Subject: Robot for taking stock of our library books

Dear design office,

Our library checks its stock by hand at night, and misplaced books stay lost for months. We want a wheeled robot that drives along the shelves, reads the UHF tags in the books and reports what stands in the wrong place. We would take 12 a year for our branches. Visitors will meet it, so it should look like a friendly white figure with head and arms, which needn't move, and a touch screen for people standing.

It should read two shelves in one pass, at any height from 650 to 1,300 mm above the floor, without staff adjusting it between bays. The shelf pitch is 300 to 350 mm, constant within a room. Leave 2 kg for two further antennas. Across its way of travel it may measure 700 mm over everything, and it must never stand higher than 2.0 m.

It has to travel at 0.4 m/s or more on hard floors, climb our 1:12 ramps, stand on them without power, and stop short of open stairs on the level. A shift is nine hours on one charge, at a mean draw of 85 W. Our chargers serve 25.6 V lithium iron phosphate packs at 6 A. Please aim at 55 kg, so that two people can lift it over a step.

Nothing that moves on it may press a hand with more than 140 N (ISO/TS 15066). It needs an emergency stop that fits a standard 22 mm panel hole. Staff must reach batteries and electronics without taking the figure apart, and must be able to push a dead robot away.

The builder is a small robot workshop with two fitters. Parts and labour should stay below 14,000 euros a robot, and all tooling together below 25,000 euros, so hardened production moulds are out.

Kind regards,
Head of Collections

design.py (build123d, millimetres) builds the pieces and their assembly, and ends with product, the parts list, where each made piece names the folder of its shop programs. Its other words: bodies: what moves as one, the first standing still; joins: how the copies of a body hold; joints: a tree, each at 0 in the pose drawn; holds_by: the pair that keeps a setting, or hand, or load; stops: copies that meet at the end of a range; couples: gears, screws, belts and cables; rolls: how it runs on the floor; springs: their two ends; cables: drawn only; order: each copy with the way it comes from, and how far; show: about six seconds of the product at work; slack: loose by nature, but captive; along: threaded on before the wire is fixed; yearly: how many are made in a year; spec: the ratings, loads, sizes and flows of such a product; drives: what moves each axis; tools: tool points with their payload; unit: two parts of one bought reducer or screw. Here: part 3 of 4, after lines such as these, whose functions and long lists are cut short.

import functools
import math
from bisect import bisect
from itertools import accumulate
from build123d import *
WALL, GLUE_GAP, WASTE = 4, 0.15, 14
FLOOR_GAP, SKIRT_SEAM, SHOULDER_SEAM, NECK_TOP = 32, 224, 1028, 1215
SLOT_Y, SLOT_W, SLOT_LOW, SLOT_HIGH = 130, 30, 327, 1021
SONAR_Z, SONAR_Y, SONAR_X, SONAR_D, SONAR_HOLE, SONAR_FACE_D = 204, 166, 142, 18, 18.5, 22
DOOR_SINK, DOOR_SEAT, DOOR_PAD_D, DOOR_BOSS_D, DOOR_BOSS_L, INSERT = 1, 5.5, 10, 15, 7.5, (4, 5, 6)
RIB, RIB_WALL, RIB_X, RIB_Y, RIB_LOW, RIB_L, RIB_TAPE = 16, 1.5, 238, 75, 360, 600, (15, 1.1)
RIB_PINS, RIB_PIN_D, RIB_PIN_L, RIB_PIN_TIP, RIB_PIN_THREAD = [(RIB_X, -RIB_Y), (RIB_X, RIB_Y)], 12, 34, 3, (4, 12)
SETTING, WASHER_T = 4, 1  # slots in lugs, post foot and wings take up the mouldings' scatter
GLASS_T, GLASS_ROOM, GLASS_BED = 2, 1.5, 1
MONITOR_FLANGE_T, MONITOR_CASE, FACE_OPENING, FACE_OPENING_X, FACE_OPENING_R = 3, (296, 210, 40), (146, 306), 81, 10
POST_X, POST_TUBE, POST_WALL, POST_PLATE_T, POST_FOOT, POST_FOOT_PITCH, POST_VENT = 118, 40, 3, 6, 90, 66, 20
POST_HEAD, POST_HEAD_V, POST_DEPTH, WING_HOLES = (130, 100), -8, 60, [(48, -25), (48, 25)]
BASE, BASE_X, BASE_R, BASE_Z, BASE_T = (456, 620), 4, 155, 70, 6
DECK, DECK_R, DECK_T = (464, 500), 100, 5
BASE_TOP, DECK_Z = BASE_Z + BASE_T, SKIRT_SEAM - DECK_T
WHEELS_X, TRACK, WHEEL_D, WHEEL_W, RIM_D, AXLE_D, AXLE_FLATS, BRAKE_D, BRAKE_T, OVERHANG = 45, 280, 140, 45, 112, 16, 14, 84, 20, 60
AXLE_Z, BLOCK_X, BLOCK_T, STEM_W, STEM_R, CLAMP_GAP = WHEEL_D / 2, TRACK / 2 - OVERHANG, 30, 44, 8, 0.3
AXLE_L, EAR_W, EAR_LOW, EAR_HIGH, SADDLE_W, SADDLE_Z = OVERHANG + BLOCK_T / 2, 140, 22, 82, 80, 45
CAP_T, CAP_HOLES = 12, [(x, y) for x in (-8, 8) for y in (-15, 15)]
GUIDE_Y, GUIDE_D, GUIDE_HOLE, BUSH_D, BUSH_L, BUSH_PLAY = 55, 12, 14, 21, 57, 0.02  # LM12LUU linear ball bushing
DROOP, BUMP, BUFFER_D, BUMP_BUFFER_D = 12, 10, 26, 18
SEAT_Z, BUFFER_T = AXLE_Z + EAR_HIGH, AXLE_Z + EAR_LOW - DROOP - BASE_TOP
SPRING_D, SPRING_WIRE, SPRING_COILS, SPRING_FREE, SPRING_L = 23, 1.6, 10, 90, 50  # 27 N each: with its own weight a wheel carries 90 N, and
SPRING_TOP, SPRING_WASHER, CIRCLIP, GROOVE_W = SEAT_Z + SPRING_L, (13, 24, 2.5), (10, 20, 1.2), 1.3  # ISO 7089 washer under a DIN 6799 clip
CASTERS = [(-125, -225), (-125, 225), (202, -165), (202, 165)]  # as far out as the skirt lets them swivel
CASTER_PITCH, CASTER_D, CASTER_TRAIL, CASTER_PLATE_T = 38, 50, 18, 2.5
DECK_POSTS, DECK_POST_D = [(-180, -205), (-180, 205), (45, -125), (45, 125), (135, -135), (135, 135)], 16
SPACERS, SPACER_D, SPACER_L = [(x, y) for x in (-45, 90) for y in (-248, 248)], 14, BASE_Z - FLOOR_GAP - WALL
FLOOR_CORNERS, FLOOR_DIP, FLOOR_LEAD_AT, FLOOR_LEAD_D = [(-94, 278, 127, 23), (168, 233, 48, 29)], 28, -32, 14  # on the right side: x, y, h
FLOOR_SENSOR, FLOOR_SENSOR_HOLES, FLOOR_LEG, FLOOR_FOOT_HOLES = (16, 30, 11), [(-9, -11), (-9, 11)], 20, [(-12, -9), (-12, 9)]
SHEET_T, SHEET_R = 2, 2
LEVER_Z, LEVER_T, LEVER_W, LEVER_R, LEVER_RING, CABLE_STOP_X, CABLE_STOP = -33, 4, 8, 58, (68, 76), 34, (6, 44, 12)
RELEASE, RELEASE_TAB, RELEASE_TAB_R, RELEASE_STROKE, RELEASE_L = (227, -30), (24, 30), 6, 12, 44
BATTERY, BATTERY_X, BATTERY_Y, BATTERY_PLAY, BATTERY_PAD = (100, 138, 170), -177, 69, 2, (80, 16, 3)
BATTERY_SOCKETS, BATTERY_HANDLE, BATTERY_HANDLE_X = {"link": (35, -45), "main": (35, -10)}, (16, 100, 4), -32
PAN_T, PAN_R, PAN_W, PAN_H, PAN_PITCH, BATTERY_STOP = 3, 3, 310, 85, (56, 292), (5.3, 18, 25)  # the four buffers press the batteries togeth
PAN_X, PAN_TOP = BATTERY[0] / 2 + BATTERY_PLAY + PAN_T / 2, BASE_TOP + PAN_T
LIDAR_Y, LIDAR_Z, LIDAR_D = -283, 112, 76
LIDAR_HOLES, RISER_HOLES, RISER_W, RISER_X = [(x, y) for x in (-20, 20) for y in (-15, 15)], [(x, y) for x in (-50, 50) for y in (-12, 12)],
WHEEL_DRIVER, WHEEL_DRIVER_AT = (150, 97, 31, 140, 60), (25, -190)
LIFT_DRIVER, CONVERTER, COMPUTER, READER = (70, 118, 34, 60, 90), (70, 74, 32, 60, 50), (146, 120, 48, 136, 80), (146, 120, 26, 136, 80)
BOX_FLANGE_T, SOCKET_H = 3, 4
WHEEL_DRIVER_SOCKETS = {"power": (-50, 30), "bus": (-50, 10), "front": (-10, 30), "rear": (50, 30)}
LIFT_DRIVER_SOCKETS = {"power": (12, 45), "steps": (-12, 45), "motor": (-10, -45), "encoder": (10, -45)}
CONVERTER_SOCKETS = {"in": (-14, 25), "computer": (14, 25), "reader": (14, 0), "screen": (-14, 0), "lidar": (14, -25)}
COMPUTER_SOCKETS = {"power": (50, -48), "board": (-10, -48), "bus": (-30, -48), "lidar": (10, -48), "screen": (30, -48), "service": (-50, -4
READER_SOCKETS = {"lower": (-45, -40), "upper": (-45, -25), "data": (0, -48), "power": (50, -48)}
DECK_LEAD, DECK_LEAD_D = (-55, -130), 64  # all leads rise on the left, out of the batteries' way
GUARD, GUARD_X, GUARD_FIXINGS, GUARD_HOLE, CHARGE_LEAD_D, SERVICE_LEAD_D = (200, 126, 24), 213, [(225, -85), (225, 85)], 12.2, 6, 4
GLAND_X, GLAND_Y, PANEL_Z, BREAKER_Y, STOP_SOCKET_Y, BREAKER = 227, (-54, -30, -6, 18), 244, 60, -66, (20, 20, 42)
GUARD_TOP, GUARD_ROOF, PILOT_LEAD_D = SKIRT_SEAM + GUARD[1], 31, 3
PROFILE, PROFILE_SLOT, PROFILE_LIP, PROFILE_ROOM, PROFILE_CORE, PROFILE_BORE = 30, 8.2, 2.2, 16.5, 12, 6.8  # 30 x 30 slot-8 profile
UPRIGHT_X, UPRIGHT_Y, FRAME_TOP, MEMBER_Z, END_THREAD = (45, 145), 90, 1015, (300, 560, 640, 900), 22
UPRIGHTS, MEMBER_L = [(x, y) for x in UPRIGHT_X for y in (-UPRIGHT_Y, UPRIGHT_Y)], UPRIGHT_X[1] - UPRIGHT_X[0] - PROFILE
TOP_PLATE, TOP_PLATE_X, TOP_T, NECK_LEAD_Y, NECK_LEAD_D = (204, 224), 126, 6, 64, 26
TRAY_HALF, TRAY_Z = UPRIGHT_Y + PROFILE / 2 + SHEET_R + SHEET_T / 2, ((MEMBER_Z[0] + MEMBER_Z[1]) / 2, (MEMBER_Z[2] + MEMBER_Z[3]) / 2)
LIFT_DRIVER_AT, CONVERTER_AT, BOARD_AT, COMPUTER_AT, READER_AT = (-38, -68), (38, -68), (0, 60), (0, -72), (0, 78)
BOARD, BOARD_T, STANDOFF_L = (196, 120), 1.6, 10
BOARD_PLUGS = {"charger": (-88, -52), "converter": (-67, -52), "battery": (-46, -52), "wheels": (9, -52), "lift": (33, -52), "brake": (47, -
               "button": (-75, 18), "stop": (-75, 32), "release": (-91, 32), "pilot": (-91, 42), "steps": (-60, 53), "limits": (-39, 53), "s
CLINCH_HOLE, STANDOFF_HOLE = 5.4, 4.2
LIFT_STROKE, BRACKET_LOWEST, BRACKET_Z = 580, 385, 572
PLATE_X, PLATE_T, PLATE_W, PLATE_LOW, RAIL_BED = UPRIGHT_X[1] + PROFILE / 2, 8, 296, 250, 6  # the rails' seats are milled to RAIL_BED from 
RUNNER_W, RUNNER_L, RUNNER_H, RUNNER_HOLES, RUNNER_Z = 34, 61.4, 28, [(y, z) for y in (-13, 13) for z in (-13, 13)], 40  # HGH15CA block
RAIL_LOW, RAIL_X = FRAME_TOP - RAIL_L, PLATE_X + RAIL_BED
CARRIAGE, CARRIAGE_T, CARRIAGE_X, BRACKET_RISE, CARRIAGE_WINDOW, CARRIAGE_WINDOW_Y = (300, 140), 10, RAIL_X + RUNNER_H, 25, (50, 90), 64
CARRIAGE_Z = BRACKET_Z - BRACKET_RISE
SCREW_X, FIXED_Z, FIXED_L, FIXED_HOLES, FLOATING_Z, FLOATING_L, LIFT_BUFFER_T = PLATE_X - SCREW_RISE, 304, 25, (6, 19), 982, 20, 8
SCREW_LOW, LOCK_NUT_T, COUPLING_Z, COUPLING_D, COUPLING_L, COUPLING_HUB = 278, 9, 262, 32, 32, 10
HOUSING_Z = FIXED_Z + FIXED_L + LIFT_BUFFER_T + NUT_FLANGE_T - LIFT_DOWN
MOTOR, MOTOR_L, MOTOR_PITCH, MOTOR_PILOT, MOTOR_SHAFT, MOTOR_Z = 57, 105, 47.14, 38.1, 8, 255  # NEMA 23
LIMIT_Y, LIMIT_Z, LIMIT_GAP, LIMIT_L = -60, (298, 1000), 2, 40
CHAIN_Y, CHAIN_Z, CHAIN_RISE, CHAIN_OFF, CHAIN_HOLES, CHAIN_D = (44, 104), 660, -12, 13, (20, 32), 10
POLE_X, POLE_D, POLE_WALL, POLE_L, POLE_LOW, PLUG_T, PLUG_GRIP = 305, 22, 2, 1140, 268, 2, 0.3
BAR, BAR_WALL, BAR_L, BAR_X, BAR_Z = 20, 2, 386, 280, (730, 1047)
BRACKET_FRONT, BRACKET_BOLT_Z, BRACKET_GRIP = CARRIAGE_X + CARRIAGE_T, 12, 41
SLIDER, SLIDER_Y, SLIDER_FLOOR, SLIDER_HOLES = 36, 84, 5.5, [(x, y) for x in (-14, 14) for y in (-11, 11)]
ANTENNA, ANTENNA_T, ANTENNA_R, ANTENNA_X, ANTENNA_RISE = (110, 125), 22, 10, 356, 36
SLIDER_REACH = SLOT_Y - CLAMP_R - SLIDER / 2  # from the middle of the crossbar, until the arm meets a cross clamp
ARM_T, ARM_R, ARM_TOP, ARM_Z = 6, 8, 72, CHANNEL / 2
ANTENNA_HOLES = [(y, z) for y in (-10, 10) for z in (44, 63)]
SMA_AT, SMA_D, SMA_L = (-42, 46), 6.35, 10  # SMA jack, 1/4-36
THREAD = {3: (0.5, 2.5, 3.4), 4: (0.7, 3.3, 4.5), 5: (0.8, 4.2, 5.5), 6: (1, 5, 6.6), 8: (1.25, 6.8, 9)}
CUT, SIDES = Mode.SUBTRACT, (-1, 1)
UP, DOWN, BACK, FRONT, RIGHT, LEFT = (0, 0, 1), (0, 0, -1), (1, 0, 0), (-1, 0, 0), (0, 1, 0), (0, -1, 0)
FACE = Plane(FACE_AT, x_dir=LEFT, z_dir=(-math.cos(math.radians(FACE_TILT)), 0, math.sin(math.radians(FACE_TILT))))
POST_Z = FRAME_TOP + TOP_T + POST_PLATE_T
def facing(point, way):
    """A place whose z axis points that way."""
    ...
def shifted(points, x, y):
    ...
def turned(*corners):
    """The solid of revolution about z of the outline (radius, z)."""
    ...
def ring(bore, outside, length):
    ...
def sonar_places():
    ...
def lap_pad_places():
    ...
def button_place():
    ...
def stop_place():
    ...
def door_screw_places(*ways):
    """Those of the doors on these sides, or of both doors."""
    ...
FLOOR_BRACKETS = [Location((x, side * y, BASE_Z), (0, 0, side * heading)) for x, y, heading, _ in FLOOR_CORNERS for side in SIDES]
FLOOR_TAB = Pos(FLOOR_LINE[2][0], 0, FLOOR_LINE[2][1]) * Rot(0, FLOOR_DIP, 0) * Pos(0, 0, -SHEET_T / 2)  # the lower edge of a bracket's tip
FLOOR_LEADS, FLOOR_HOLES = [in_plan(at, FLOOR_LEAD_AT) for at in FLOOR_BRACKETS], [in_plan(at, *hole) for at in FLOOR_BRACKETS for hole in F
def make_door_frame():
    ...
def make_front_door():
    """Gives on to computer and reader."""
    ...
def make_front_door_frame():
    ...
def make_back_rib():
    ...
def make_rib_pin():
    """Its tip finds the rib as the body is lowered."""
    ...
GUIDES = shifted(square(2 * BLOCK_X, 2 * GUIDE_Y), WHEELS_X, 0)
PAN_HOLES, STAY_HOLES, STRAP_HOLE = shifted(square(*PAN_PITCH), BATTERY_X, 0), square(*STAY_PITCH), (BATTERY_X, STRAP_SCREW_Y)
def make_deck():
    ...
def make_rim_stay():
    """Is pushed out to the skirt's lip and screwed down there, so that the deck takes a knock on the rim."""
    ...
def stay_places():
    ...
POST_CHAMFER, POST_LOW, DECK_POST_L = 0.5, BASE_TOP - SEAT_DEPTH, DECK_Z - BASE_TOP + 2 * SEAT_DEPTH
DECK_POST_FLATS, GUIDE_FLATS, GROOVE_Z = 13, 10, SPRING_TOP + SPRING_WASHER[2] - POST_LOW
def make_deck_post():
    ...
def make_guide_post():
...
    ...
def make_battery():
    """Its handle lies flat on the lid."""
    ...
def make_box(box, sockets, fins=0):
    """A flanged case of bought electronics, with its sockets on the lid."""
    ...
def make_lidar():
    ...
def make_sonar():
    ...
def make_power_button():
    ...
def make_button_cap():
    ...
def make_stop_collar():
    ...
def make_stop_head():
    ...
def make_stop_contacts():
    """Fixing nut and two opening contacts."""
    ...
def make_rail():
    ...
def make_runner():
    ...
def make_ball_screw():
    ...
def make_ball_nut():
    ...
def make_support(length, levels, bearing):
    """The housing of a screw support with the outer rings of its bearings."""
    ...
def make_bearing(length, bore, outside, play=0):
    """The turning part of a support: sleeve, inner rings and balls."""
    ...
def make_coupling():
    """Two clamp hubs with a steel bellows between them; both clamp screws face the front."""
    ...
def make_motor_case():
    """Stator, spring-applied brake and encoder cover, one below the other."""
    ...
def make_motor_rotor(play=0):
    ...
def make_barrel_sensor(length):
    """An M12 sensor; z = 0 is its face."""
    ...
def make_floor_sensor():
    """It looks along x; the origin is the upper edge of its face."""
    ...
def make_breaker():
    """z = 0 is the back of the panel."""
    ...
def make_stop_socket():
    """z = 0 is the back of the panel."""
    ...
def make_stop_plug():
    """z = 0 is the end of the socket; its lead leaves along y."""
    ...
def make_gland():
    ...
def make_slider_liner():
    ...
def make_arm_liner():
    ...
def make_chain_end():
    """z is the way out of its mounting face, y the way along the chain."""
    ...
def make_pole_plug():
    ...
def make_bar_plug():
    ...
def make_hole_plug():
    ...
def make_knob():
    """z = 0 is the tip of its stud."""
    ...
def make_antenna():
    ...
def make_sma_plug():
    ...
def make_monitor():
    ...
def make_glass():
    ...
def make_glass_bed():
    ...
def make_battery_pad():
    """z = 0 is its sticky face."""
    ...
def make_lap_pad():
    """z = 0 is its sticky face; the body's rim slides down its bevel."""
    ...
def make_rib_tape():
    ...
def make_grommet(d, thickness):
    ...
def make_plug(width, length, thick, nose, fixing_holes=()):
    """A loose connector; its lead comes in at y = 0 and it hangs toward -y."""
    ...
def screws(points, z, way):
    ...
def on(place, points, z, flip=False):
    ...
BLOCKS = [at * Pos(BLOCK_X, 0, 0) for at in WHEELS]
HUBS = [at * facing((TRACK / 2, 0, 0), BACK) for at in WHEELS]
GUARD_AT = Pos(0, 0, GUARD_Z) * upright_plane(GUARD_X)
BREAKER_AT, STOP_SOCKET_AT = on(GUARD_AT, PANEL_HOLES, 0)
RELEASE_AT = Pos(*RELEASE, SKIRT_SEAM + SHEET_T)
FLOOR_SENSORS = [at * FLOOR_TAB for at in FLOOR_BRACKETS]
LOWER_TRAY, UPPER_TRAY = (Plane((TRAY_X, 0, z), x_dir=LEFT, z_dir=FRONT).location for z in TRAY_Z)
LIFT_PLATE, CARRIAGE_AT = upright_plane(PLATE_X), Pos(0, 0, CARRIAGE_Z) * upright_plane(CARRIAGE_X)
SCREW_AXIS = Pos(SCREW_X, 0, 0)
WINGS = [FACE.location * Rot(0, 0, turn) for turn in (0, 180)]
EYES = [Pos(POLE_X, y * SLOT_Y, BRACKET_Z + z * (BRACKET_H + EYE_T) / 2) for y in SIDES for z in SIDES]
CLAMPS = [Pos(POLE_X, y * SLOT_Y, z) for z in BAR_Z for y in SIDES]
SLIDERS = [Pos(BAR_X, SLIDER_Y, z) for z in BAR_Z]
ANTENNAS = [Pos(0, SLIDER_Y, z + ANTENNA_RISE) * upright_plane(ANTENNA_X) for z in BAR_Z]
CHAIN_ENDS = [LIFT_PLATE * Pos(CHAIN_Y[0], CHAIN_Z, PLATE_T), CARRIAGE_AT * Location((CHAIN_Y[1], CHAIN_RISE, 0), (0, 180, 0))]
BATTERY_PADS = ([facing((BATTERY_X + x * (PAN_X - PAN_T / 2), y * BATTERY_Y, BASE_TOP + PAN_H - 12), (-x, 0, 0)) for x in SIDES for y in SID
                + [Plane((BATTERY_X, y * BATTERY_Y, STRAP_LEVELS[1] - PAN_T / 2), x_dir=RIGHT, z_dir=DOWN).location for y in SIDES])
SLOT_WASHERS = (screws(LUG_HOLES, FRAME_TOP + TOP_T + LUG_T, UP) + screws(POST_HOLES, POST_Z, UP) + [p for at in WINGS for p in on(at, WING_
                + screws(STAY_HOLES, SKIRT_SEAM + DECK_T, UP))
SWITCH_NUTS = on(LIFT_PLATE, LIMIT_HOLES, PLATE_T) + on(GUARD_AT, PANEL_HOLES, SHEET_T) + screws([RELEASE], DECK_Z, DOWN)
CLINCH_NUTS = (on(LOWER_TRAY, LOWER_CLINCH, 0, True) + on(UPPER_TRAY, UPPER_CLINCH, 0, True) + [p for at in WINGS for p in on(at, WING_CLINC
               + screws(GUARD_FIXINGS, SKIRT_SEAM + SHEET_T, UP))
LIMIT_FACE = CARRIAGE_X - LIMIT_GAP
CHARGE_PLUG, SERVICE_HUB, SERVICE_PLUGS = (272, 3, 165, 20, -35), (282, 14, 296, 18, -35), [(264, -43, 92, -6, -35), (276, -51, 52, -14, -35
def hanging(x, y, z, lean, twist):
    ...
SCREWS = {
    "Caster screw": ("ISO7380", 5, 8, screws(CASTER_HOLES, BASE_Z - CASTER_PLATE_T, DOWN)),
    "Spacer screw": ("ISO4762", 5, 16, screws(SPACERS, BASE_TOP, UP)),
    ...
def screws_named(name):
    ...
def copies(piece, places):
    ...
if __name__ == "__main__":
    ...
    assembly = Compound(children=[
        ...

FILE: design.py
        Location() * make_door_frame(),  # Door frame-1
        Location() * make_front_door(),  # Front door-1
        Location() * make_front_door_frame(),  # Front door frame-1
        *copies(make_insert(), [at * Pos(0, 0, -DOOR_SEAT) for at in door_screw_places()]),  # Door insert
        *copies(make_back_rib(), screws(RIB_PINS, RIB_LOW, UP)),  # Back rib
        *copies(make_rib_tape(), screws(shifted(RIB_PINS, RIB / 2, 0), RIB_LOW, UP)),  # Rib tape
        *copies(make_rib_pin(), screws(RIB_PINS, GUARD_TOP, UP)),  # Rib pin
        *copies(make_lap_pad(), lap_pad_places()),  # Lap pad
        *copies(make_sonar(), sonar_places()),  # Sonar
        *copies(ring(SONAR_D, SONAR_FACE_D, 4), [at * Pos(0, 0, -WALL - 4.9) for at in sonar_places()]),  # Sonar nut
        button_place() * make_power_button(),  # Power button-1
        button_place() * make_button_cap(),  # Button cap-1
        button_place() * Pos(0, 0, -WALL - 3.2) * make_nut(16, 19, 3),  # Button nut-1
        stop_place() * make_stop_collar(),  # Stop collar-1
        stop_place() * make_stop_head(),  # Stop head-1
        stop_place() * make_stop_contacts(),  # Stop contacts-1
        *copies(make_caster_plate(), [Pos(x, y, BASE_Z) for x, y in CASTERS]),  # Caster plate
        *copies(make_caster_fork(), [Pos(x, y, BASE_Z) for x, y in CASTERS]),  # Caster fork
        *copies(make_caster_wheel(), [facing((x, y + CASTER_TRAIL, CASTER_D / 2), BACK) for x, y in CASTERS]),  # Caster wheel
        *copies(make_skirt_spacer(), screws(SPACERS, BASE_Z - SPACER_L, UP)),  # Skirt spacer
        *copies(ring(5.3, 10, WASHER_T), screws(SPACERS, FLOOR_GAP - WASHER_T, UP)),  # Skirt washer
        *copies(ring(5.3, 10, WASHER_T), SLOT_WASHERS),  # Slot washer
        *copies(make_axle_block(), BLOCKS),  # Axle block
        *copies(make_axle_cap(), [at * Pos(0, 0, -AXLE_FLATS / 2 - CAP_T) for at in BLOCKS]),  # Axle cap
        *copies(make_bush(), screws(GUIDES, AXLE_Z + EAR_LOW, UP)),  # Bush
        *copies(make_hub_stator(), HUBS),  # Hub stator
        *copies(make_hub_rotor(), HUBS),  # Hub rotor
        *copies(make_wheel_brake(), HUBS),  # Wheel brake
        *copies(make_brake_lever(), HUBS),  # Brake lever
        RELEASE_AT * make_release_barrel(),  # Release barrel-1
        RELEASE_AT * make_release_knob(),  # Release knob-1
        *copies(make_tyre(), HUBS),  # Tyre
        *copies(make_guide_post(), screws(GUIDES, POST_LOW, UP)),  # Guide post
        *copies(ring(GUIDE_D - 0.4, BUFFER_D, BUFFER_T), screws(GUIDES, BASE_TOP, UP)),  # Wheel buffer
        *copies(ring(GUIDE_D - 0.4, BUMP_BUFFER_D, SPRING_L - BUMP), screws(GUIDES, SEAT_Z + BUMP, UP)),  # Bump buffer
        *copies(make_spring(), screws(GUIDES, SEAT_Z, UP)),  # Spring
        *copies(ring(*SPRING_WASHER), screws(GUIDES, SPRING_TOP, UP)),  # Spring washer
        *copies(make_circlip(), screws(GUIDES, POST_LOW + GROOVE_Z, UP)),  # Spring clip
        *copies(make_deck_post(), screws(DECK_POSTS, POST_LOW, UP)),  # Deck post
        *copies(make_floor_bracket(), FLOOR_BRACKETS),  # Floor bracket
        *copies(make_floor_sensor(), FLOOR_SENSORS),  # Floor sensor
        *copies(make_grommet(FLOOR_LEAD_D, BASE_T), screws(FLOOR_LEADS, BASE_Z, UP)),  # Base grommet
        Pos(BATTERY_X, 0, BASE_TOP) * make_battery_pan(),  # Battery pan-1
        *copies(ring(*BATTERY_STOP), screws(PAN_HOLES, PAN_TOP, UP)),  # Battery stop
        *copies(make_battery(), [Pos(BATTERY_X, y * BATTERY_Y, PAN_TOP) for y in SIDES]),  # Battery
        Location((BATTERY_X, 0, SKIRT_SEAM), (0, 0, 90)) * make_battery_strap(),  # Battery strap-1
        *copies(make_battery_pad(), BATTERY_PADS),  # Battery pad
        Pos(*WHEEL_DRIVER_AT, BASE_TOP) * make_box(WHEEL_DRIVER, WHEEL_DRIVER_SOCKETS),  # Wheel driver-1
        Pos(0, LIDAR_Y, BASE_TOP) * make_lidar_riser(),  # Lidar riser-1
        Pos(0, LIDAR_Y, LIDAR_Z) * make_lidar(),  # Lidar-1
        Pos(0, 0, DECK_Z) * make_deck(),  # Deck-1
        Pos(*DECK_LEAD, DECK_Z) * make_grommet(DECK_LEAD_D, DECK_T),  # Deck grommet-1
        *copies(make_rim_stay(), stay_places()),  # Rim stay
        GUARD_AT * make_guard(),  # Guard-1
        BREAKER_AT * make_breaker(),  # Main breaker-1
        STOP_SOCKET_AT * make_stop_socket(),  # Stop socket-1
        STOP_SOCKET_AT * Pos(0, 0, 16) * make_stop_plug(),  # Stop plug-1
        *copies(make_gland(), screws(GLANDS, GUARD_TOP - SHEET_T, DOWN)),  # Gland
        *copies(make_nut(12, 18, 6), [at * Rot(0, 0, 30) for at in screws(GLANDS, GUARD_TOP, UP)]),  # Gland nut
        *copies(make_upright(), screws(UPRIGHTS, SKIRT_SEAM, UP)),  # Upright
        *copies(make_cross_member(), [facing((UPRIGHT_X[0] + PROFILE / 2, y, z), BACK) for y, z in MEMBER_HOLES]),  # Cross member
        Pos(0, 0, FRAME_TOP) * make_top_plate(),  # Top plate-1
        *copies(make_grommet(NECK_LEAD_D, TOP_T), screws(NECK_LEADS, FRAME_TOP, UP)),  # Grommet
        LOWER_TRAY * make_lower_tray(),  # Lower tray-1
        UPPER_TRAY * make_upper_tray(),  # Upper tray-1
        *copies(make_clinch_nut(), CLINCH_NUTS),  # Clinch nut
        *copies(ring(3, STANDOFF_HOLE, STANDOFF_L), on(LOWER_TRAY, STANDOFFS, 0)),  # Standoff
        LOWER_TRAY * Pos(*BOARD_AT, STANDOFF_L) * make_power_board(),  # Power board-1
        LOWER_TRAY * Pos(*LIFT_DRIVER_AT, SHEET_T) * make_box(LIFT_DRIVER, LIFT_DRIVER_SOCKETS),  # Lift driver-1
        LOWER_TRAY * Pos(*CONVERTER_AT, SHEET_T) * make_box(CONVERTER, CONVERTER_SOCKETS, 6),  # Converter-1
        UPPER_TRAY * Pos(*COMPUTER_AT, SHEET_T) * make_box(COMPUTER, COMPUTER_SOCKETS, 14),  # Computer-1
        UPPER_TRAY * Pos(*READER_AT, SHEET_T) * make_box(READER, READER_SOCKETS),  # Reader-1
        LIFT_PLATE * make_lift_plate(),  # Lift plate-1
        *copies(make_rail(), [Pos(RAIL_X, y * SLOT_Y, RAIL_LOW) for y in SIDES]),  # Rail
        *copies(make_runner(), [Pos(RAIL_X, y, CARRIAGE_Z + z) for y, z in RUNNERS]),  # Runner
        SCREW_AXIS * Pos(0, 0, SCREW_LOW) * make_ball_screw(),  # Ball screw-1
        SCREW_AXIS * Pos(0, 0, HOUSING_Z) * make_ball_nut(),  # Ball nut-1
        SCREW_AXIS * Pos(0, 0, HOUSING_Z) * make_nut_housing(),  # Nut housing-1
        SCREW_AXIS * Pos(0, 0, FIXED_Z) * make_support(FIXED_L, FIXED_HOLES, 24),  # Fixed support-1
        SCREW_AXIS * Pos(0, 0, FIXED_Z) * make_bearing(FIXED_L, 12, 24),  # Fixed bearing-1
        SCREW_AXIS * Pos(0, 0, FLOATING_Z) * make_support(FLOATING_L, [FLOATING_L / 2], 22),  # Floating support-1
        SCREW_AXIS * Pos(0, 0, FLOATING_Z) * make_bearing(FLOATING_L, 10, 22),  # Floating bearing-1
        SCREW_AXIS * Pos(0, 0, FIXED_Z - LOCK_NUT_T) * turned((6, 0), (10, 0), (10, LOCK_NUT_T - 1), (8.5, LOCK_NUT_T - 1), (8.5, LOCK_NUT_T), (6, LOCK_NUT_T)),  # Lock nut-1
        *copies(ring(19, 28, LIFT_BUFFER_T), [SCREW_AXIS * Pos(0, 0, FIXED_Z + FIXED_L), SCREW_AXIS * Pos(0, 0, FLOATING_Z - LIFT_BUFFER_T)]),  # Lift buffer
        SCREW_AXIS * Pos(0, 0, COUPLING_Z) * make_coupling(),  # Coupling-1
        SCREW_AXIS * Pos(0, 0, MOTOR_Z) * make_motor_mount(),  # Motor mount-1
        SCREW_AXIS * Pos(0, 0, MOTOR_Z) * make_motor_case(),  # Motor case-1
        SCREW_AXIS * Pos(0, 0, MOTOR_Z) * make_motor_rotor(),  # Motor rotor-1
        *copies(make_barrel_sensor(LIMIT_L), [facing((LIMIT_FACE, LIMIT_Y, z), BACK) for z in LIMIT_Z]),  # Limit switch
        *copies(make_nut(12, 18, 6), SWITCH_NUTS),  # Switch nut
        CARRIAGE_AT * make_carriage(),  # Carriage-1
        *copies(make_chain_end(), CHAIN_ENDS),  # Chain end
        Pos(POST_X, 0, POST_Z - POST_PLATE_T) * make_post_foot(),  # Post foot-1
        Pos(POST_X, 0, POST_Z) * make_post_tube(),  # Post tube-1
        FACE.location * Pos(0, 0, -POST_DEPTH - POST_PLATE_T) * make_post_head(),  # Post head-1
        *copies(make_screen_wing(), WINGS),  # Screen wing
        FACE.location * make_monitor(),  # Monitor-1
        FACE.location * Pos(0, 0, MONITOR_FLANGE_T - GLASS_T - GLASS_BED) * make_glass_bed(),  # Glass bed-1
        FACE.location * Pos(0, 0, MONITOR_FLANGE_T - GLASS_T) * make_glass(),  # Touch glass-1
        FACE.location * Pos(0, 0, MONITOR_FLANGE_T) * make_bezel(),  # Bezel-1
        *copies(make_bracket(), [Pos(BRACKET_FRONT, y * SLOT_Y, BRACKET_Z) for y in SIDES]),  # Bracket
        *copies(make_hole_plug(), on(CARRIAGE_AT, CARRIAGE_M6, CARRIAGE_T + BRACKET_L)),  # Hole plug
        *copies(make_eye_plate(), EYES),  # Eye plate
        *copies(make_pole(), [Pos(POLE_X, y * SLOT_Y, POLE_LOW) for y in SIDES]),  # Pole
        *copies(make_pole_plug(), [facing((POLE_X, y * SLOT_Y, z), way) for y in SIDES for z, way in ((POLE_LOW, DOWN), (POLE_LOW + POLE_L, UP))]),  # Pole plug
        *copies(make_cross_clamp(), CLAMPS),  # Cross clamp
        *copies(make_crossbar(), [facing((BAR_X, 0, z), RIGHT) for z in BAR_Z]),  # Crossbar
        *copies(make_bar_plug(), [facing((BAR_X, y * BAR_L / 2, z), (0, y, 0)) for z in BAR_Z for y in SIDES]),  # Bar plug
        *copies(make_slider(), SLIDERS),  # Slider
        *copies(make_antenna_arm(), SLIDERS),  # Antenna arm
        *copies(make_slider_liner(), SLIDERS),  # Slider liner
        *copies(make_arm_liner(), [at * Pos(0, 0, ARM_Z) for at in SLIDERS]),  # Arm liner
        *copies(make_knob(), [at * Pos(0, 0, BAR / 2) for at in SLIDERS]),  # Knob
        *copies(make_antenna(), ANTENNAS),  # Antenna
        *copies(make_sma_plug(), [p for at in ANTENNAS for p in on(at, [(SMA_AT[0], SMA_AT[1] - ANTENNA_RISE)], -SMA_L, True)]),  # Antenna plug
        hanging(*CHARGE_PLUG) * make_plug(37, 48, 16, (34, 18, 13), (-10, -29)),  # Charge plug-1
        hanging(*SERVICE_HUB) * make_plug(66, 62, 14, (14, 9, 7)),  # Service hub-1
        *copies(make_plug(20, 30, 9, (12, 10, 4.5)), [hanging(*at) for at in SERVICE_PLUGS]),  # Service plug
        *screws_named("Caster screw"),  # Caster screw
        *screws_named("Spacer screw"),  # Spacer screw
        *screws_named("Skirt screw"),  # Skirt screw
        *screws_named("Cap screw"),  # Cap screw
        *screws_named("Base screw"),  # Base screw
        *screws_named("Deck screw"),  # Deck screw
        *screws_named("Pan screw"),  # Pan screw
        *screws_named("Strap screw"),  # Strap screw
        *screws_named("Foot screw"),  # Foot screw
        *screws_named("Sensor screw"),  # Sensor screw
        *screws_named("Pin screw"),  # Pin screw
        *screws_named("Door screw"),  # Door screw
        *screws_named("Driver screw"),  # Driver screw
        *screws_named("Riser screw"),  # Riser screw
        *screws_named("Lidar screw"),  # Lidar screw
        *screws_named("Guard screw"),  # Guard screw
        *screws_named("Stay screw"),  # Stay screw
        *screws_named("Upright screw"),  # Upright screw
        *screws_named("Tray screw"),  # Tray screw
        *screws_named("Plate screw"),  # Plate screw
        *screws_named("Box screw"),  # Box screw
        *screws_named("Board screw"),  # Board screw
        *screws_named("Rail screw"),  # Rail screw
        *screws_named("Support screw"),  # Support screw
        *screws_named("Flange screw"),  # Flange screw
        *screws_named("Motor screw"),  # Motor screw
        *screws_named("Mount screw"),  # Mount screw
        *screws_named("Runner screw"),  # Runner screw
        *screws_named("Housing screw"),  # Housing screw
        *screws_named("Chain screw"),  # Chain screw
        *screws_named("Lug screw"),  # Lug screw
        *screws_named("Post screw"),  # Post screw
        *screws_named("Wing screw"),  # Wing screw
        *screws_named("Monitor screw"),  # Monitor screw
        *screws_named("Bracket bolt"),  # Bracket bolt
        *screws_named("Eye screw"),  # Eye screw
        *screws_named("Eye pinch screw"),  # Eye pinch screw
        *screws_named("Clamp pinch screw"),  # Clamp pinch screw
        *screws_named("Set screw"),  # Set screw
        *screws_named("Slider screw"),  # Slider screw
        *screws_named("Antenna screw"),  # Antenna screw
    ])


# ---- The product

def named(name, first=1, last=None):
    return [f"{name}-{k}" for k in range(first, (last or first) + 1)]


def all_screws(name):
    return named(name, 1, len(SCREWS[name][3]))


def put(names, way=None, travel=40):
    return {"put": names if isinstance(names, list) else [names], **({"from": list(way), "travel": travel} if way else {})}


def drive(name, first=1, last=None, travel=None):
    """Steps that drive those screws, each along its own axis."""
    _, _, length, places = SCREWS[name]
    ways = {}
    for k in range(first, (last or len(places)) + 1):
        ways.setdefault(tuple(round(v, 4) + 0 for v in Plane(places[k - 1]).z_dir), []).append(f"{name}-{k}")
    return [put(names, way, travel or length + 2) for way, names in ways.items()]


def reach(names, *moves):
    """A step for what comes in round a corner; the moves run from its place outward."""
    return {"put": names, "path": [list(move) for move in moves]}


def group(name, *steps):
    return {"group": name, "steps": list(steps)}


def outward(place):
    return tuple(round(v, 5) for v in Plane(place).z_dir)


def made(folder, material, finish):
    return {"folder": folder, "material": material, "finish": finish}

def bought(name, finish, grams, material=None, **more):
    return {"bought": name, "finish": finish, "grams": grams, **({"material": material} if material else {}), **more}


def thread(d, start, end, male=False, pitch=None):
    return {"male": male, "d": d, "pitch": pitch or THREAD[d][0], "from": list(start), "to": list(end)}


def lead(d, *corners, finish="black rubber", body="chassis", radius=None):
    """A cable along the corners, bent at each to three diameters' radius or more; a name among them is the body that carries those after it."""
    points, through = [], []
    for corner in corners:
        if isinstance(corner, str):
            body = corner
        else:
            points.append((body, Vector(corner)))
    ways = [(b[1] - a[1]).normalized() for a, b in zip(points, points[1:])]
    through.append((*points[0], ways[0]))
    for (owner, at), a, b in zip(points[1:-1], ways, ways[1:]):
        back = (radius or 3.3 * d) * math.tan(math.radians(a.get_angle(b)) / 2)
        through += [(owner, at - a * back, a), (owner, at + b * back, b)] if back > 1 else [(owner, at, b)]
    through.append((*points[-1], ways[-1]))
    through = [p for k, p in enumerate(through) if k == 0 or (p[1] - through[k - 1][1]).length > 1]
    return {"d": d, "finish": finish, "through": [[owner, [round(v, 1) for v in at], [round(v, 3) for v in way]] for owner, at, way in through]}


def socket(place, at, box, sockets, name):
    return (place * Pos(at[0] + sockets[name][0], at[1] + sockets[name][1], box[2] + SOCKET_H)).position


def board(name):
    return (LOWER_TRAY * Pos(BOARD_AT[0] + BOARD_PLUGS[name][0], BOARD_AT[1] + BOARD_PLUGS[name][1], STANDOFF_L + BOARD_T)).position


wheel_driver = functools.partial(socket, Pos(0, 0, BASE_TOP), WHEEL_DRIVER_AT, WHEEL_DRIVER, WHEEL_DRIVER_SOCKETS)
lift_driver = functools.partial(socket, LOWER_TRAY * Pos(0, 0, SHEET_T), LIFT_DRIVER_AT, LIFT_DRIVER, LIFT_DRIVER_SOCKETS)
converter = functools.partial(socket, LOWER_TRAY * Pos(0, 0, SHEET_T), CONVERTER_AT, CONVERTER, CONVERTER_SOCKETS)
computer = functools.partial(socket, UPPER_TRAY * Pos(0, 0, SHEET_T), COMPUTER_AT, COMPUTER, COMPUTER_SOCKETS)
reader = functools.partial(socket, UPPER_TRAY * Pos(0, 0, SHEET_T), READER_AT, READER, READER_SOCKETS)


def battery(side, name):
    return Vector(BATTERY_X, side * BATTERY_Y, PAN_TOP + BATTERY[2] + SOCKET_H) + BATTERY_SOCKETS[name]


def out_to(point, x):
    """From a plug on a tray straight forward to x."""
    return [point, (x, point.Y, point.Z)]


def in_from(x, point):
    return out_to(point, x)[::-1]


def down_onto(z, point):
    return [(point.X, point.Y, z), point]


def along(place, *heights):
    return [(place * Pos(0, 0, z)).position for z in heights]


def hung(plug, body="chassis", side=0, height=22):
    """The last two corners of a lead that a loose plug hangs on."""
    above, inside = ((hanging(*plug) * Pos(side, y, 0)).position for y in (height, -12))
    return [above, body, inside]


def through_deck(x, y, side=-1):
    """The corners below and above the deck's grommet, x and y off its middle; a lead from the right side (1) first crosses over under the deck."""
    return [(-75, 150, LOOM_Z)] * (side > 0) + [(DECK_LEAD[0] + x, DECK_LEAD[1] + y, z) for z in (LOOM_Z, 290)]


def out_of_guard(k, y, x, z):
    """Under the lift plate at y, round the guard's side, up at x to z, and over gland k."""
    side = math.copysign(GUARD[0] / 2 + 5, y)
    return [(PLATE_X + 6, y, UNDER_PLATE_Z), (GUARD_X - 14, side, UNDER_PLATE_Z), (x, side, 270), (x, side, z), (GLAND_X, GLAND_Y[k], z)]


def into_monitor(side):
    return [(POST_X - 20, side * NECK_LEAD_Y, 1000), *along(FACE.location * Pos(-side * NECK_LEAD_Y, -85, 0), -96, -MONITOR_CASE[2])]


def sonar_lead(place):
    inner, bend = along(place, -18, -40)
    side = math.copysign(1, inner.Y)
    past_posts = [(math.copysign(85, inner.X), side * 172, LOOM_Z)] if inner.X > 1 or abs(inner.Y) < 270 else [(-100, side * 240, LOOM_Z)]
    return lead(2.5, inner, (bend.X, bend.Y, LOOM_Z), *past_posts, *through_deck(-6, side * 18, side), *in_from(-85, board("sonar")))


def floor_lead(bracket, hole):
    start, side = (bracket * FLOOR_TAB * Pos(-FLOOR_SENSOR[0], 0, -FLOOR_SENSOR[2] / 2)).position, math.copysign(1, hole[1])
    past_posts = [(85, side * 172, LOOM_Z)] * (hole[0] > 0)
    return lead(3, start, (*hole, start.Z - 2), (*hole, LOOM_Z), *past_posts, *through_deck(4, side * 18, side), *in_from(-90, board("floor")), finish=GREY)


def release_cable(x, end, hub):
    """Sheath and wire, from the knob round the wheel to a brake's lever, with a loop for the suspension's travel."""
    nipple, stop, bend = ((hub * Pos(reach, LEVER_R, LEVER_Z)).position for reach in (0, CABLE_STOP_X + CABLE_STOP[0] / 2, 105))
    collar, foot, turn = ((RELEASE_AT * Pos(0, x * 2.6, z)).position for z in (-8 - RELEASE_STROKE, -RELEASE_L, -RELEASE_L - 26))
    way = [foot, turn, (turn.X - 30, bend.Y, turn.Z), bend, f"{end} block", stop]
    return lead(5, *way), lead(1.5, collar, "chassis", *way, f"{end} lever", nipple, finish="steel", body="brake release", radius=16.5)


def wheel_leads(x, end):
    """Motor and brake, each with a loop for the suspension's travel."""
    axle, brake = (WHEELS_X + x * (TRACK / 2 - inboard) for inboard in (AXLE_L, LEVER_T + 2 - LEVER_Z))
    rise = axle - x * 18
    return (lead(5, (axle, 0, AXLE_Z), (rise, 0, AXLE_Z), (rise, 0, 165), "chassis", (wheel_driver(end).X, -90, 165), *down_onto(165, wheel_driver(end)), body=f"{end} block"),
            lead(3, (brake, -x * 14, AXLE_Z + BRAKE_D / 2 - 2), (brake, -x * 14, 128), (rise, -x * 14, 128), "chassis", (rise, -x * 14, 180), (15, -90, 180), *through_deck(18, 8 + 2 * x), *in_from(-40, board("wheel brakes")), body=f"{end} block"))


def antenna_lead(k, name):
    """From the reader through the drag chain and the right slot, and up beside the right pole."""
    # The 200 mm that it has to spare for the slider's travel, tied behind the pole, aren't drawn
    start, shift, z = reader(name), 3.2 * k - 1.6, BAR_Z[k] + SMA_AT[1]
    return lead(3, *out_to(start, -20), (-20, 122, start.Z), (70, 122, start.Z), (70, 52, 790 + shift), (CHAIN_X + shift, 52, 790 + shift), (CHAIN_X + shift, CHAIN_Y[0], 720), (CHAIN_X + shift, CHAIN_Y[0], CHAIN_Z - 12)), lead(
        3, (CHAIN_X + shift, CHAIN_Y[1], CARRIAGE_Z + CHAIN_RISE - 12), (CHAIN_X + shift, CHAIN_Y[1], CARRIAGE_Z + 30), (CHAIN_X + shift, 75, CARRIAGE_Z + 30), (216, 75, CARRIAGE_Z + 30), (216, SLOT_Y + shift, BRACKET_Z + 42),
        (282, SLOT_Y + shift, BRACKET_Z + 42), (296 + 3.2 * k, 146, BRACKET_Z + 70), (296 + 3.2 * k, 146, z), (322, 146, z), f"{name} slider", (322, SLIDER_Y + SMA_AT[0], z), (ANTENNA_X - SMA_L - 8, SLIDER_Y + SMA_AT[0], z), body="mast")


CHAIN_X, CHAIN_BOTTOM, TRAY_GAP_Z, UNDER_PLATE_Z, LOOM_Z = PLATE_X + PLATE_T + CHAIN_OFF, 390, (TRAY_Z[0] + TRAY_Z[1]) / 2, 234, 196
RED, GREY, BLUE, YELLOW = "red rubber", "grey rubber", "blue rubber", "yellow rubber"

# Rails. The main breaker is reset from the service opening, and isolates the batteries from everything, the charging plug too; the fuses on the power board reset themselves, but for the charger's.
#   25.6 V, 25 A: the two batteries in parallel, each behind its own 30 A fuse, through the main breaker to the power board, in single cores of 6 mm2.
#   29.2 V, 6 A, 2.5 mm2: the charging plug, through relay K5 and a 7.5 A fuse on the power board. The charger bridges the plug's pilot contacts, which works K5, and K5 cuts the coil of K2:
#     the plug is dead until the charger is on it, and then the drives are.
#   25.6 V control rail, 0.75 A fuse, 0.25 mm2: through the power button. Relay coils, stop button, limit switches, floor sensors and the 5 V regulator.
#   25.6 V main rail, 3.75 A fuse, 0.75 mm2: relay K1 to the converter.
#   25.6 V drive rail: relays K2 and K3 in series, one for each contact of the stop button, and K4 to precharge. K2 also drops when the brake release is pulled, and stays off until it is reset on the screen.
#     Wheel driver, 2.5 mm2: 12 A from the rail, 15 A peak in each motor. Lift driver, 3.75 A fuse, 0.75 mm2: 3 A.
#   25.6 V brake rail, 1.85 A fuse, 0.25 mm2, from between K2 and K3: lift brake 0.3 A, wheel brakes 0.45 A each to lift and a fifth of that to hold. All three fall in without current.
#   12 V, limited to 6 A, 0.75 mm2: converter. Computer 2 A, reader 1 A, screen 1 A, lidar 0.3 A.
#   5 V, 0.5 A: regulator on the power board. Its controller, and on one RS-485 bus the eleven ultrasonic sensors.
# Each floor sensor has a core of its own to the power board; one that loses the floor, or its lead, interrupts the controller, which drops K3 and the wheel brakes.
# Each hub motor's phases, Hall sensors and encoder run in one lead to the wheel driver, which the computer commands by CAN; its brake goes to the power board.
# The lift motor and its encoder go to the lift driver, which takes its steps from the power board and whose ready contact lies in the brake's gate line; brake and limit switches go to the power board.
# Reader, lidar, screen and, by RS-232, the power board talk to the computer. Two coaxial leads run from the reader through the drag chain to the antennas.
# Each signal lead has a plug of its own series and number of poles on the power board, so none can be swapped with another.
# The stop button's lead ends in a plug that hangs out of the service opening while the body is lowered, and is then screwed to its socket.
# The leads are tied to frame and pole in looms, those of like sensors, switches and brakes are spliced into one plug each, and the ties aren't drawn
CABLES = [
    lead(6, *down_onto(290, battery(1, "main") + (0, -4, 0))[::-1], (-100, BREAKER_Y - 4, 290), (-60, BREAKER_Y - 4, PANEL_Z), (GUARD_X - BREAKER[2], BREAKER_Y - 4, PANEL_Z), finish=RED),
    lead(6, (GUARD_X - BREAKER[2], BREAKER_Y + 4, PANEL_Z), (-50, BREAKER_Y + 4, PANEL_Z), (-50, BREAKER_Y + 4, 300), *in_from(-62, board("battery") + (0, -3.6, 0)), finish=RED),
    lead(6, *down_onto(320, battery(1, "main") + (0, 4, 0))[::-1], *in_from(-80, board("battery") + (0, 3.6, 0))),
    *(lead(6, *down_onto(290 + 4 * k, battery(-1, "main") + (0, -k * 4, 0))[::-1], *down_onto(290 + 4 * k, battery(1, "link") + (0, k * 4, 0)), finish=finish, radius=22 + 3.5 * k) for k, finish in zip(SIDES, (RED, "black rubber"))),
    lead(8, *out_to(board("wheels"), -52), (-52, -9, 370), *through_deck(12, -8)[::-1], *down_onto(150, wheel_driver("power")), finish=RED),
    *(part for x, end in zip(SIDES, ("front", "rear")) for part in wheel_leads(x, end)),
    lead(5, *out_to(board("lift"), -34), *in_from(-34, lift_driver("power")), finish=RED),
    lead(5, *out_to(board("converter"), -42), *in_from(-42, converter("in")), finish=RED),
    lead(4, *out_to(board("steps"), -26), *in_from(-26, lift_driver("steps")), finish=GREY),
    lead(5, *out_to(lift_driver("motor"), -32), (-32, 48, 266), (60, 10, 240), (SCREW_X - MOTOR / 2, 10, 240)),
    lead(4, *out_to(lift_driver("encoder"), -26), (-26, 28, 236), (102.5, 0, 233), (102.5, 0, 190), (92, 0, 158), (SCREW_X - 24, 0, 158), finish=GREY),
    lead(3, *out_to(board("brake"), -22), (-22, -20, 236), (102.5, -8, 233), (102.5, -8, 200), (96, -8, 180), (SCREW_X - 25.8, -8, 180)),
    lead(4, *along(stop_place(), -49, -80), (170, -225, 290), (238, -150, 290), (242, -105, 290), (238, STOP_SOCKET_Y, 290), (238, STOP_SOCKET_Y, PANEL_Z + 28), finish=YELLOW),
    lead(4, (GUARD_X - 12, STOP_SOCKET_Y, PANEL_Z), (-30, STOP_SOCKET_Y, PANEL_Z), (-48, STOP_SOCKET_Y, 300), *in_from(-48, board("stop")), finish=YELLOW),
    lead(3, *along(button_place(), -26, -60), (-40, -200, LOOM_Z), *through_deck(12, -18), *in_from(-56, board("button"))),
    *(lead(3, (LIMIT_FACE - LIMIT_L, LIMIT_Y, z), (112, LIMIT_Y, z), (112, LIMIT_Y, TRAY_GAP_Z + k), (-14, 33, TRAY_GAP_Z + k), *in_from(-14, board("limits")), finish=GREY) for z, k in zip(LIMIT_Z, (-4, 4))),
    *(sonar_lead(at) for at in sonar_places()),
    *(floor_lead(bracket, hole) for bracket, hole in zip(FLOOR_BRACKETS, FLOOR_LEADS)),
    *(part for x, end, hub in zip(SIDES, ("front", "rear"), HUBS) for part in release_cable(x, end, hub)),
    lead(3, (RELEASE[0] - 6, RELEASE[1], LOOM_Z), (180, RELEASE[1], LOOM_Z), (160, -92, LOOM_Z), (10, -92, LOOM_Z), *through_deck(20, -4), *in_from(-52, board("release")), finish=YELLOW),
    lead(5, *out_to(converter("computer"), -54), *in_from(-54, computer("power")), finish=RED),
    lead(5, *out_to(converter("reader"), -58), (-58, -70, 700), (-26, -70, 770), *in_from(-26, reader("power")), finish=RED),
    lead(5, *out_to(converter("screen"), -66), (-66, 55, TRAY_GAP_Z), (POST_X - 20, NECK_LEAD_Y, TRAY_GAP_Z), *into_monitor(1), finish=RED),
    lead(5, *out_to(converter("lidar"), -70), *through_deck(-16, -4)[::-1], (-22, -200, LIDAR_Z + 12), (-22, LIDAR_Y + 27, LIDAR_Z + 12), finish=RED),
    lead(4, *out_to(computer("lidar"), -76), (-76, -120, 340), *through_deck(-16, 6)[::-1], (22, -200, LIDAR_Z + 12), (22, LIDAR_Y + 27, LIDAR_Z + 12), finish=BLUE),
    lead(4, *out_to(computer("bus"), -70), (-70, -110, 340), *through_deck(0, 0)[::-1], *down_onto(150, wheel_driver("bus")), finish=BLUE),
    lead(4, *out_to(computer("board"), -42), *in_from(-42, board("computer")), finish=BLUE),
    lead(4, *out_to(computer("reader"), -40), *in_from(-40, reader("data")), finish=BLUE),
    lead(6, *out_to(computer("screen"), -48), (-48, -45, TRAY_GAP_Z), (POST_X - 20, -NECK_LEAD_Y, TRAY_GAP_Z), *into_monitor(-1)),
    *(part for k, name in enumerate(("lower", "upper")) for part in antenna_lead(k, name)),
    lead(CHAIN_D, (CHAIN_X, CHAIN_Y[0], CHAIN_Z - 12), (CHAIN_X, CHAIN_Y[0], CHAIN_BOTTOM), (CHAIN_X, CHAIN_Y[1], CHAIN_BOTTOM), "mast", (CHAIN_X, CHAIN_Y[1], CARRIAGE_Z + CHAIN_RISE - 12), finish="black plastic", radius=30),
    *(lead(d, *out_to(plug, -50), (-50, y, 300), (-50, y, UNDER_PLATE_Z), *out_of_guard(k, y, x, 384 + 8 * k), (GLAND_X, GLAND_Y[k], GUARD_TOP - 40), (266, 11 * k - 46, 275), (266, 6 * k - 32, 235),
           *hung(CHARGE_PLUG, "charge plug", across))
      for k, (d, plug, y, x, across) in enumerate(((CHARGE_LEAD_D, board("charger") + (0, -3, 0), -44, 223, -10), (CHARGE_LEAD_D, board("charger") + (0, 3, 0), -37, 216, 2), (PILOT_LEAD_D, board("pilot"), -50, 211, 11)))),
    lead(SERVICE_LEAD_D, *out_to(computer("service"), -56), (-56, 40, 300), (-56, 40, UNDER_PLATE_Z), (PLATE_X + 6, 40, UNDER_PLATE_Z), *out_of_guard(3, 85, GLAND_X - 5, 380),
         (GLAND_X, GLAND_Y[3], GUARD_TOP - 37), *hung(SERVICE_HUB, "service hub", height=20)),
    *(lead(3, *[(hanging(*SERVICE_HUB) * Pos(8 * k - 4, -30, z)).position for z in (-7, -30)], (248, y, 290), (SERVICE_PLUGS[k][0] + 10, y, 290), (SERVICE_PLUGS[k][0] + 4, y + 8, 170), *hung(SERVICE_PLUGS[k])) for k, y in enumerate((-58, -34))),
]

ALU, SHEET_ALU, PROFILE_ALU = "aluminium 6061-T6", "aluminium 5052-H32", "aluminium 6063-T6"
WHITE, BRIGHT, BLACK, BLACK_PAINT = "#f4f4f2 paint", "aluminium", "black anodised", "#1c1c1e paint"
HUB_MOTOR = "5.5 inch brushless hub motor 24 V 150 W with two sealed bearings, Hall sensors, 1024 line encoder and 4 N m spring-applied brake with holding-current saver and release lever"
CASTER, GUIDE, BALL_SCREW = "swivel castor 50 mm, 70 high, 40 kg", "profile rail guide HGR15 x 760 with two HGH15CA blocks", "ball screw SFU1610 with flanged nut and wipers"
FIXED, FLOATING = "screw support BK12 with a pair of 7001 angular-contact bearings and lock nut", "screw support BF12 with 6000 ball bearing"
SERVO, STOP = "NEMA 23 brushless servo motor 24 V, 0.27 N m at 3 A, with 1 N m spring-applied brake and encoder", "emergency stop switch 22 mm, 40 mm head, two opening contacts"
MONITOR, PANEL, BUTTON = "open-frame touch monitor 13.3 inch 12 V 10 W", "UHF RFID panel antenna 5 dBic with SMA socket", "latching push switch 16 mm, 24 V 2 A"
PULL = "twist-lock pull control M12, 12 mm stroke, with two Bowden cables and an opening contact 24 V 1 A"
FACE_OUT, WHEEL_NAMES, TIERS = outward(FACE.location), ("front", "rear"), ("lower", "upper")
SLIDER_RANGE = [side * SLIDER_REACH - SLIDER_Y for side in SIDES]
CLINCHED = ["Lower tray-1"] * len(LOWER_CLINCH) + ["Upper tray-1"] * len(UPPER_CLINCH) + [f"Screen wing-{k}" for k in (1, 2) for _ in WING_CLINCH] + ["Guard-1"] * len(GUARD_FIXINGS)

product = {
    "name": "Library inventory robot",
    "yearly": 12,
    "pieces": {
        **{name: {**made(name.lower(), "PA6", WHITE), "inside": "#202020 plastic"} for name in ("Skirt", "Body")}, "Head": made("head", "PA6", WHITE),
        **{name: made(name.lower().replace(" ", "_"), "PA12", "black plastic") for name in ("Front lug", "Rear lug", "Door frame", "Front door frame")},
        "Door": made("door", "PA12", WHITE), "Front door": made("front_door", "PA12", WHITE), "Rib pin": made("rib_pin", "acetal (POM)", "black plastic"),
        **{name: made(name.lower().replace(" ", "_"), material, finish) for name, material, finish in (
            ("Base plate", ALU, BLACK), ("Deck", ALU, BLACK), ("Top plate", ALU, BLACK), ("Lift plate", ALU, BLACK), ("Bezel", SHEET_ALU, BLACK),
            ("Skirt spacer", ALU, BRIGHT), ("Deck post", ALU, BLACK), ("Guide post", "hardened shaft steel", "steel"), ("Rim stay", ALU, BLACK), ("Guard", SHEET_ALU, BLACK),
            ("Axle block", ALU, BLACK), ("Axle cap", "mild steel S235", "zinc steel"), ("Spring", "spring steel", "blackened steel"),
            ("Battery pan", "steel DC01", BLACK_PAINT), ("Battery strap", "steel DC01", BLACK_PAINT), ("Lidar riser", SHEET_ALU, BLACK), ("Floor bracket", SHEET_ALU, BLACK), ("Back rib", PROFILE_ALU, BLACK),
            ("Upright", PROFILE_ALU, BLACK), ("Cross member", PROFILE_ALU, BLACK), ("Lower tray", SHEET_ALU, BLACK), ("Upper tray", SHEET_ALU, BLACK),
            ("Power board", "FR4", "green plastic"), ("Nut housing", ALU, BLACK), ("Motor mount", ALU, BLACK), ("Carriage", ALU, BLACK),
            ("Post foot", ALU, BLACK_PAINT), ("Post tube", PROFILE_ALU, BLACK_PAINT), ("Post head", ALU, BLACK_PAINT), ("Screen wing", "steel DC01", BLACK_PAINT),
            ("Bracket", ALU, BRIGHT), ("Eye plate", ALU, BRIGHT), ("Cross clamp", ALU, BRIGHT), ("Slider", ALU, BRIGHT), ("Antenna arm", SHEET_ALU, BRIGHT),
            ("Pole", PROFILE_ALU, BLACK), ("Crossbar", PROFILE_ALU, BLACK))},
        "Sonar": bought("ultrasonic range sensor M18, 5 V, RS-485", "#2a2a2a plastic", 12, "ABS", threads=[thread(SONAR_D, (0, 0, 0), (0, 0, -17), True, 1)]),
        "Sonar nut": bought("knurled panel nut M18x1", "black plastic", 1, "PA6", threads=[thread(SONAR_D, (0, 0, 0), (0, 0, 4), pitch=1)]),
        "Grommet": bought("rubber grommet for a 26 mm hole in 6 mm plate", "black rubber", 3, "rubber"), "Deck grommet": bought("rubber grommet for a 64 mm hole in 5 mm plate", "black rubber", 8, "rubber"),
        "Base grommet": bought("rubber grommet for a 14 mm hole in 6 mm plate", "black rubber", 1, "rubber"),
        "Floor sensor": bought("laser switch with background suppression, class 1, 24 V, NPN open collector, 30 to 200 mm, 1 ms", "black plastic", 12, "ABS"),
        "Release barrel": bought(PULL, "zinc steel", 30, threads=[thread(12, (0, 0, 0), (0, 0, 0.5 - RELEASE_L), True, 1)]), "Release knob": bought(PULL, "black plastic", 15),
        "Door insert": {"bought": f"INSERT M{INSERT[0]}x{INSERT[2]}"}, "Lap pad": bought("self-adhesive foam pad 20 x 8 x 4.2, bevelled", "black rubber", 0.2, "foam"),
        "Rib tape": bought("double-sided acrylic foam tape 15 x 1.1, 600 long", "grey rubber", 7, "foam"),
        "Main breaker": bought("push-pull thermal circuit breaker 25 A, 28 V DC, M12 neck", "black plastic", 35, "PA6", threads=[thread(12, (0, 0, 0), (0, 0, 10), True, 1)]),
        "Stop socket": bought("M12 panel connector, four poles 4 A, keyed", "nickel", 16, threads=[thread(12, (0, 0, 0), (0, 0, 16), True, 1)]),
        "Stop plug": bought("angled M12 cable connector, four poles 4 A, keyed, with coupling nut", "black plastic", 14, "PA6", threads=[thread(12, (0, 0, -7), (0, 0, 0), pitch=1)]),
        "Gland": {"bought": "GLAND M12", "finish": "black plastic"}, "Gland nut": {"bought": "ISO4035 M12x1.5"},
        "Power button": bought(BUTTON, "stainless steel", 17, threads=[thread(16, (0, 0, 0), (0, 0, -16), True, 1)]), "Button cap": bought(BUTTON, "#1f4a30 plastic", 1, "PC"),
        "Button nut": bought("panel nut M16x1", "stainless steel", 3, threads=[thread(16, (0, 0, 0), (0, 0, 3), pitch=1)]),
        "Stop collar": bought(STOP, "chrome", 30, threads=[thread(22, (0, 0, 0), (0, 0, -22), True, 1)]), "Stop head": bought(STOP, "#c8352e plastic", 15, "ABS"),
        "Stop contacts": bought("contact block for the stop switch, two opening contacts 24 V 3 A, with fixing nut", "black plastic", 35, "PA6", threads=[thread(22, (0, 0, -WALL - 0.2), (0, 0, -23), pitch=1)]),
        "Caster plate": bought(CASTER, "zinc steel", 75), "Caster fork": bought(CASTER, "zinc steel", 70), "Caster wheel": bought(CASTER, "grey rubber", 55, "PA6"),
        "Skirt washer": {"bought": "ISO7089 M5"}, "Slot washer": {"bought": "ISO7089 M5"}, "Spring washer": {"bought": "ISO7089 M12"}, "Spring clip": {"bought": f"DIN6799 {CIRCLIP[0]}"}, "Clinch nut": {"bought": "CLINCH M4"},
        "Standoff": {"bought": f"STANDOFF M3x{STANDOFF_L}"}, "Switch nut": {"bought": "ISO4035 M12x1"},
        "Hub stator": bought(HUB_MOTOR, "steel", 1150), "Hub rotor": bought(HUB_MOTOR, "black paint", 1050), "Tyre": bought(HUB_MOTOR, "black rubber", 280, "rubber"),
        "Wheel brake": bought(HUB_MOTOR, "zinc steel", 600), "Brake lever": bought(HUB_MOTOR, "zinc steel", 35), "Bush": bought("linear ball bushing LM12LUU, sealed and greased", "steel", 80),
        "Wheel buffer": bought("rubber buffer ring 26 x 4 for a 12 mm rod", "black rubber", 2, "rubber"), "Bump buffer": bought("rubber buffer tube 18 x 40 for a 12 mm rod", "black rubber", 7, "rubber"),
        "Lift buffer": bought("rubber buffer ring 19 x 28 x 8", "black rubber", 3, "rubber"),
        "Battery": bought("LiFePO4 battery pack 25.6 V 17.5 Ah 448 Wh for parallel use, with protection board, thermistor and 30 A fuse", "#1f5fb0 plastic", 3600),
        "Battery stop": bought("rubber buffer 18 x 25 on a steel bush for an M5 screw", "black rubber", 12, "rubber"),
        "Battery pad": bought("self-adhesive foam strip 80 x 16 x 3", "black rubber", 1, "foam"),
        "Slider liner": bought("self-adhesive nylon glide tape 36 x 0.5, 62 long", "white plastic", 1.3, "PA6"), "Arm liner": bought("self-adhesive nylon glide tape 36 x 0.5, 19 long, punched", "white plastic", 0.4, "PA6"),
        "Wheel driver": bought("two-channel hub motor driver 24 V, 2 x 15 A, CAN, 4 W", "black paint", 420),
        "Lift driver": bought("servo driver 24 V 5 A with step input, a torque limit for each direction and ready contact, 3 W", "black paint", 280), "Converter": bought("DC-DC converter 24 V to 12 V 6 A with current limit, 6 W loss", "aluminium", 290),
        "Computer": bought("fanless computer 12 V 25 W with wireless link, CAN, RS-232 and inertial sensor", "dark grey paint", 1100),
        "Reader": bought("four-port UHF RFID reader 12 V 10 W", "aluminium", 600),
        "Lidar": bought("360 degree lidar 12 V 3 W, 20 m", "black plastic", 190, threads=[thread(3, (x, y, 0), (x, y, 6)) for x, y in LIDAR_HOLES]),
        "Rail": bought(GUIDE, "steel", 1100), "Runner": bought(GUIDE, "steel", 180, threads=[thread(4, (RUNNER_H, y, z), (RUNNER_H - 5, y, z)) for y, z in RUNNER_HOLES]),
        "Ball screw": bought(BALL_SCREW, "steel", 1020, threads=[thread(12, (0, 0, FIXED_Z - LOCK_NUT_T - 1 - SCREW_LOW), (0, 0, FIXED_Z + 2 - SCREW_LOW), True, 1)]),
        "Ball nut": bought(BALL_SCREW, "steel", 230),
        "Fixed support": bought(FIXED, "blackened steel", 330), "Fixed bearing": bought(FIXED, "steel", 45),
        "Lock nut": bought("bearing lock nut M12x1 with set screw", "blackened steel", 14, threads=[thread(12, (0, 0, 0), (0, 0, LOCK_NUT_T), pitch=1)]),
        "Floating support": bought(FLOATING, "blackened steel", 270), "Floating bearing": bought(FLOATING, "steel", 25),
        "Coupling": bought("bellows coupling 32 x 32 with clamp hubs, bores 8 and 10, 4 N m", "aluminium", 85),
        "Motor case": bought(SERVO, "black paint", 1250), "Motor rotor": bought(SERVO, "steel", 350),
        "Limit switch": bought("inductive proximity switch M12, 24 V, NPN open collector, 4 mm on any metal (factor 1)", "nickel", 25, threads=[thread(12, (0, 0, -1), (0, 0, -LIMIT_L), True, 1)]),
        "Chain end": bought("end bracket of a 10 mm drag chain", "black plastic", 6, "PA6"),
        "Monitor": bought(MONITOR, "black paint", 1250), "Touch glass": bought(MONITOR, "#1d2c4f plastic", 290, "glass"), "Glass bed": bought(MONITOR, "black rubber", 1, "foam"),
        "Pole plug": bought("ribbed rubber plug for 22 x 2 tube", "black rubber", 3, "rubber"), "Bar plug": bought("ribbed rubber plug for 20 x 2 square tube", "black rubber", 3, "rubber"),
        "Hole plug": bought("flush rubber plug for an 11 mm counterbore", "#b4b6ba plastic", 1, "rubber"),
        "Knob": bought("star knob 25 with M6 x 10 stud", "black plastic", 10, threads=[thread(6, (0, 0, 10), (0, 0, 0), True)]),
        "Antenna": bought(PANEL, "#c9c9cc plastic", 260, "ABS", threads=[thread(4, (y, z - ANTENNA_RISE, 0), (y, z - ANTENNA_RISE, 8)) for y, z in ANTENNA_HOLES]
                          + [thread(SMA_D, (SMA_AT[0], SMA_AT[1] - ANTENNA_RISE, -2), (SMA_AT[0], SMA_AT[1] - ANTENNA_RISE, -SMA_L), True, 0.706)]),
        "Antenna plug": bought("SMA crimp plug, 50 ohm", "brass", 3, threads=[thread(SMA_D, (0, 0, -5), (0, 0, 0), pitch=0.706)]),
        "Charge plug": bought("two-pole battery plug 50 A with two pilot contacts", "#a9aaac plastic", 45, "PC"), "Service hub": bought("USB hub 5 V", "black plastic", 45, "ABS"),
        "Service plug": bought("USB plug of a service lead", "black plastic", 8, "PVC"),
        **{name: {"bought": f"{standard} M{d}x{length}", **({"finish": "blackened steel"} if name.startswith("Eye") else {})} for name, (standard, d, length, _) in SCREWS.items()},
    },
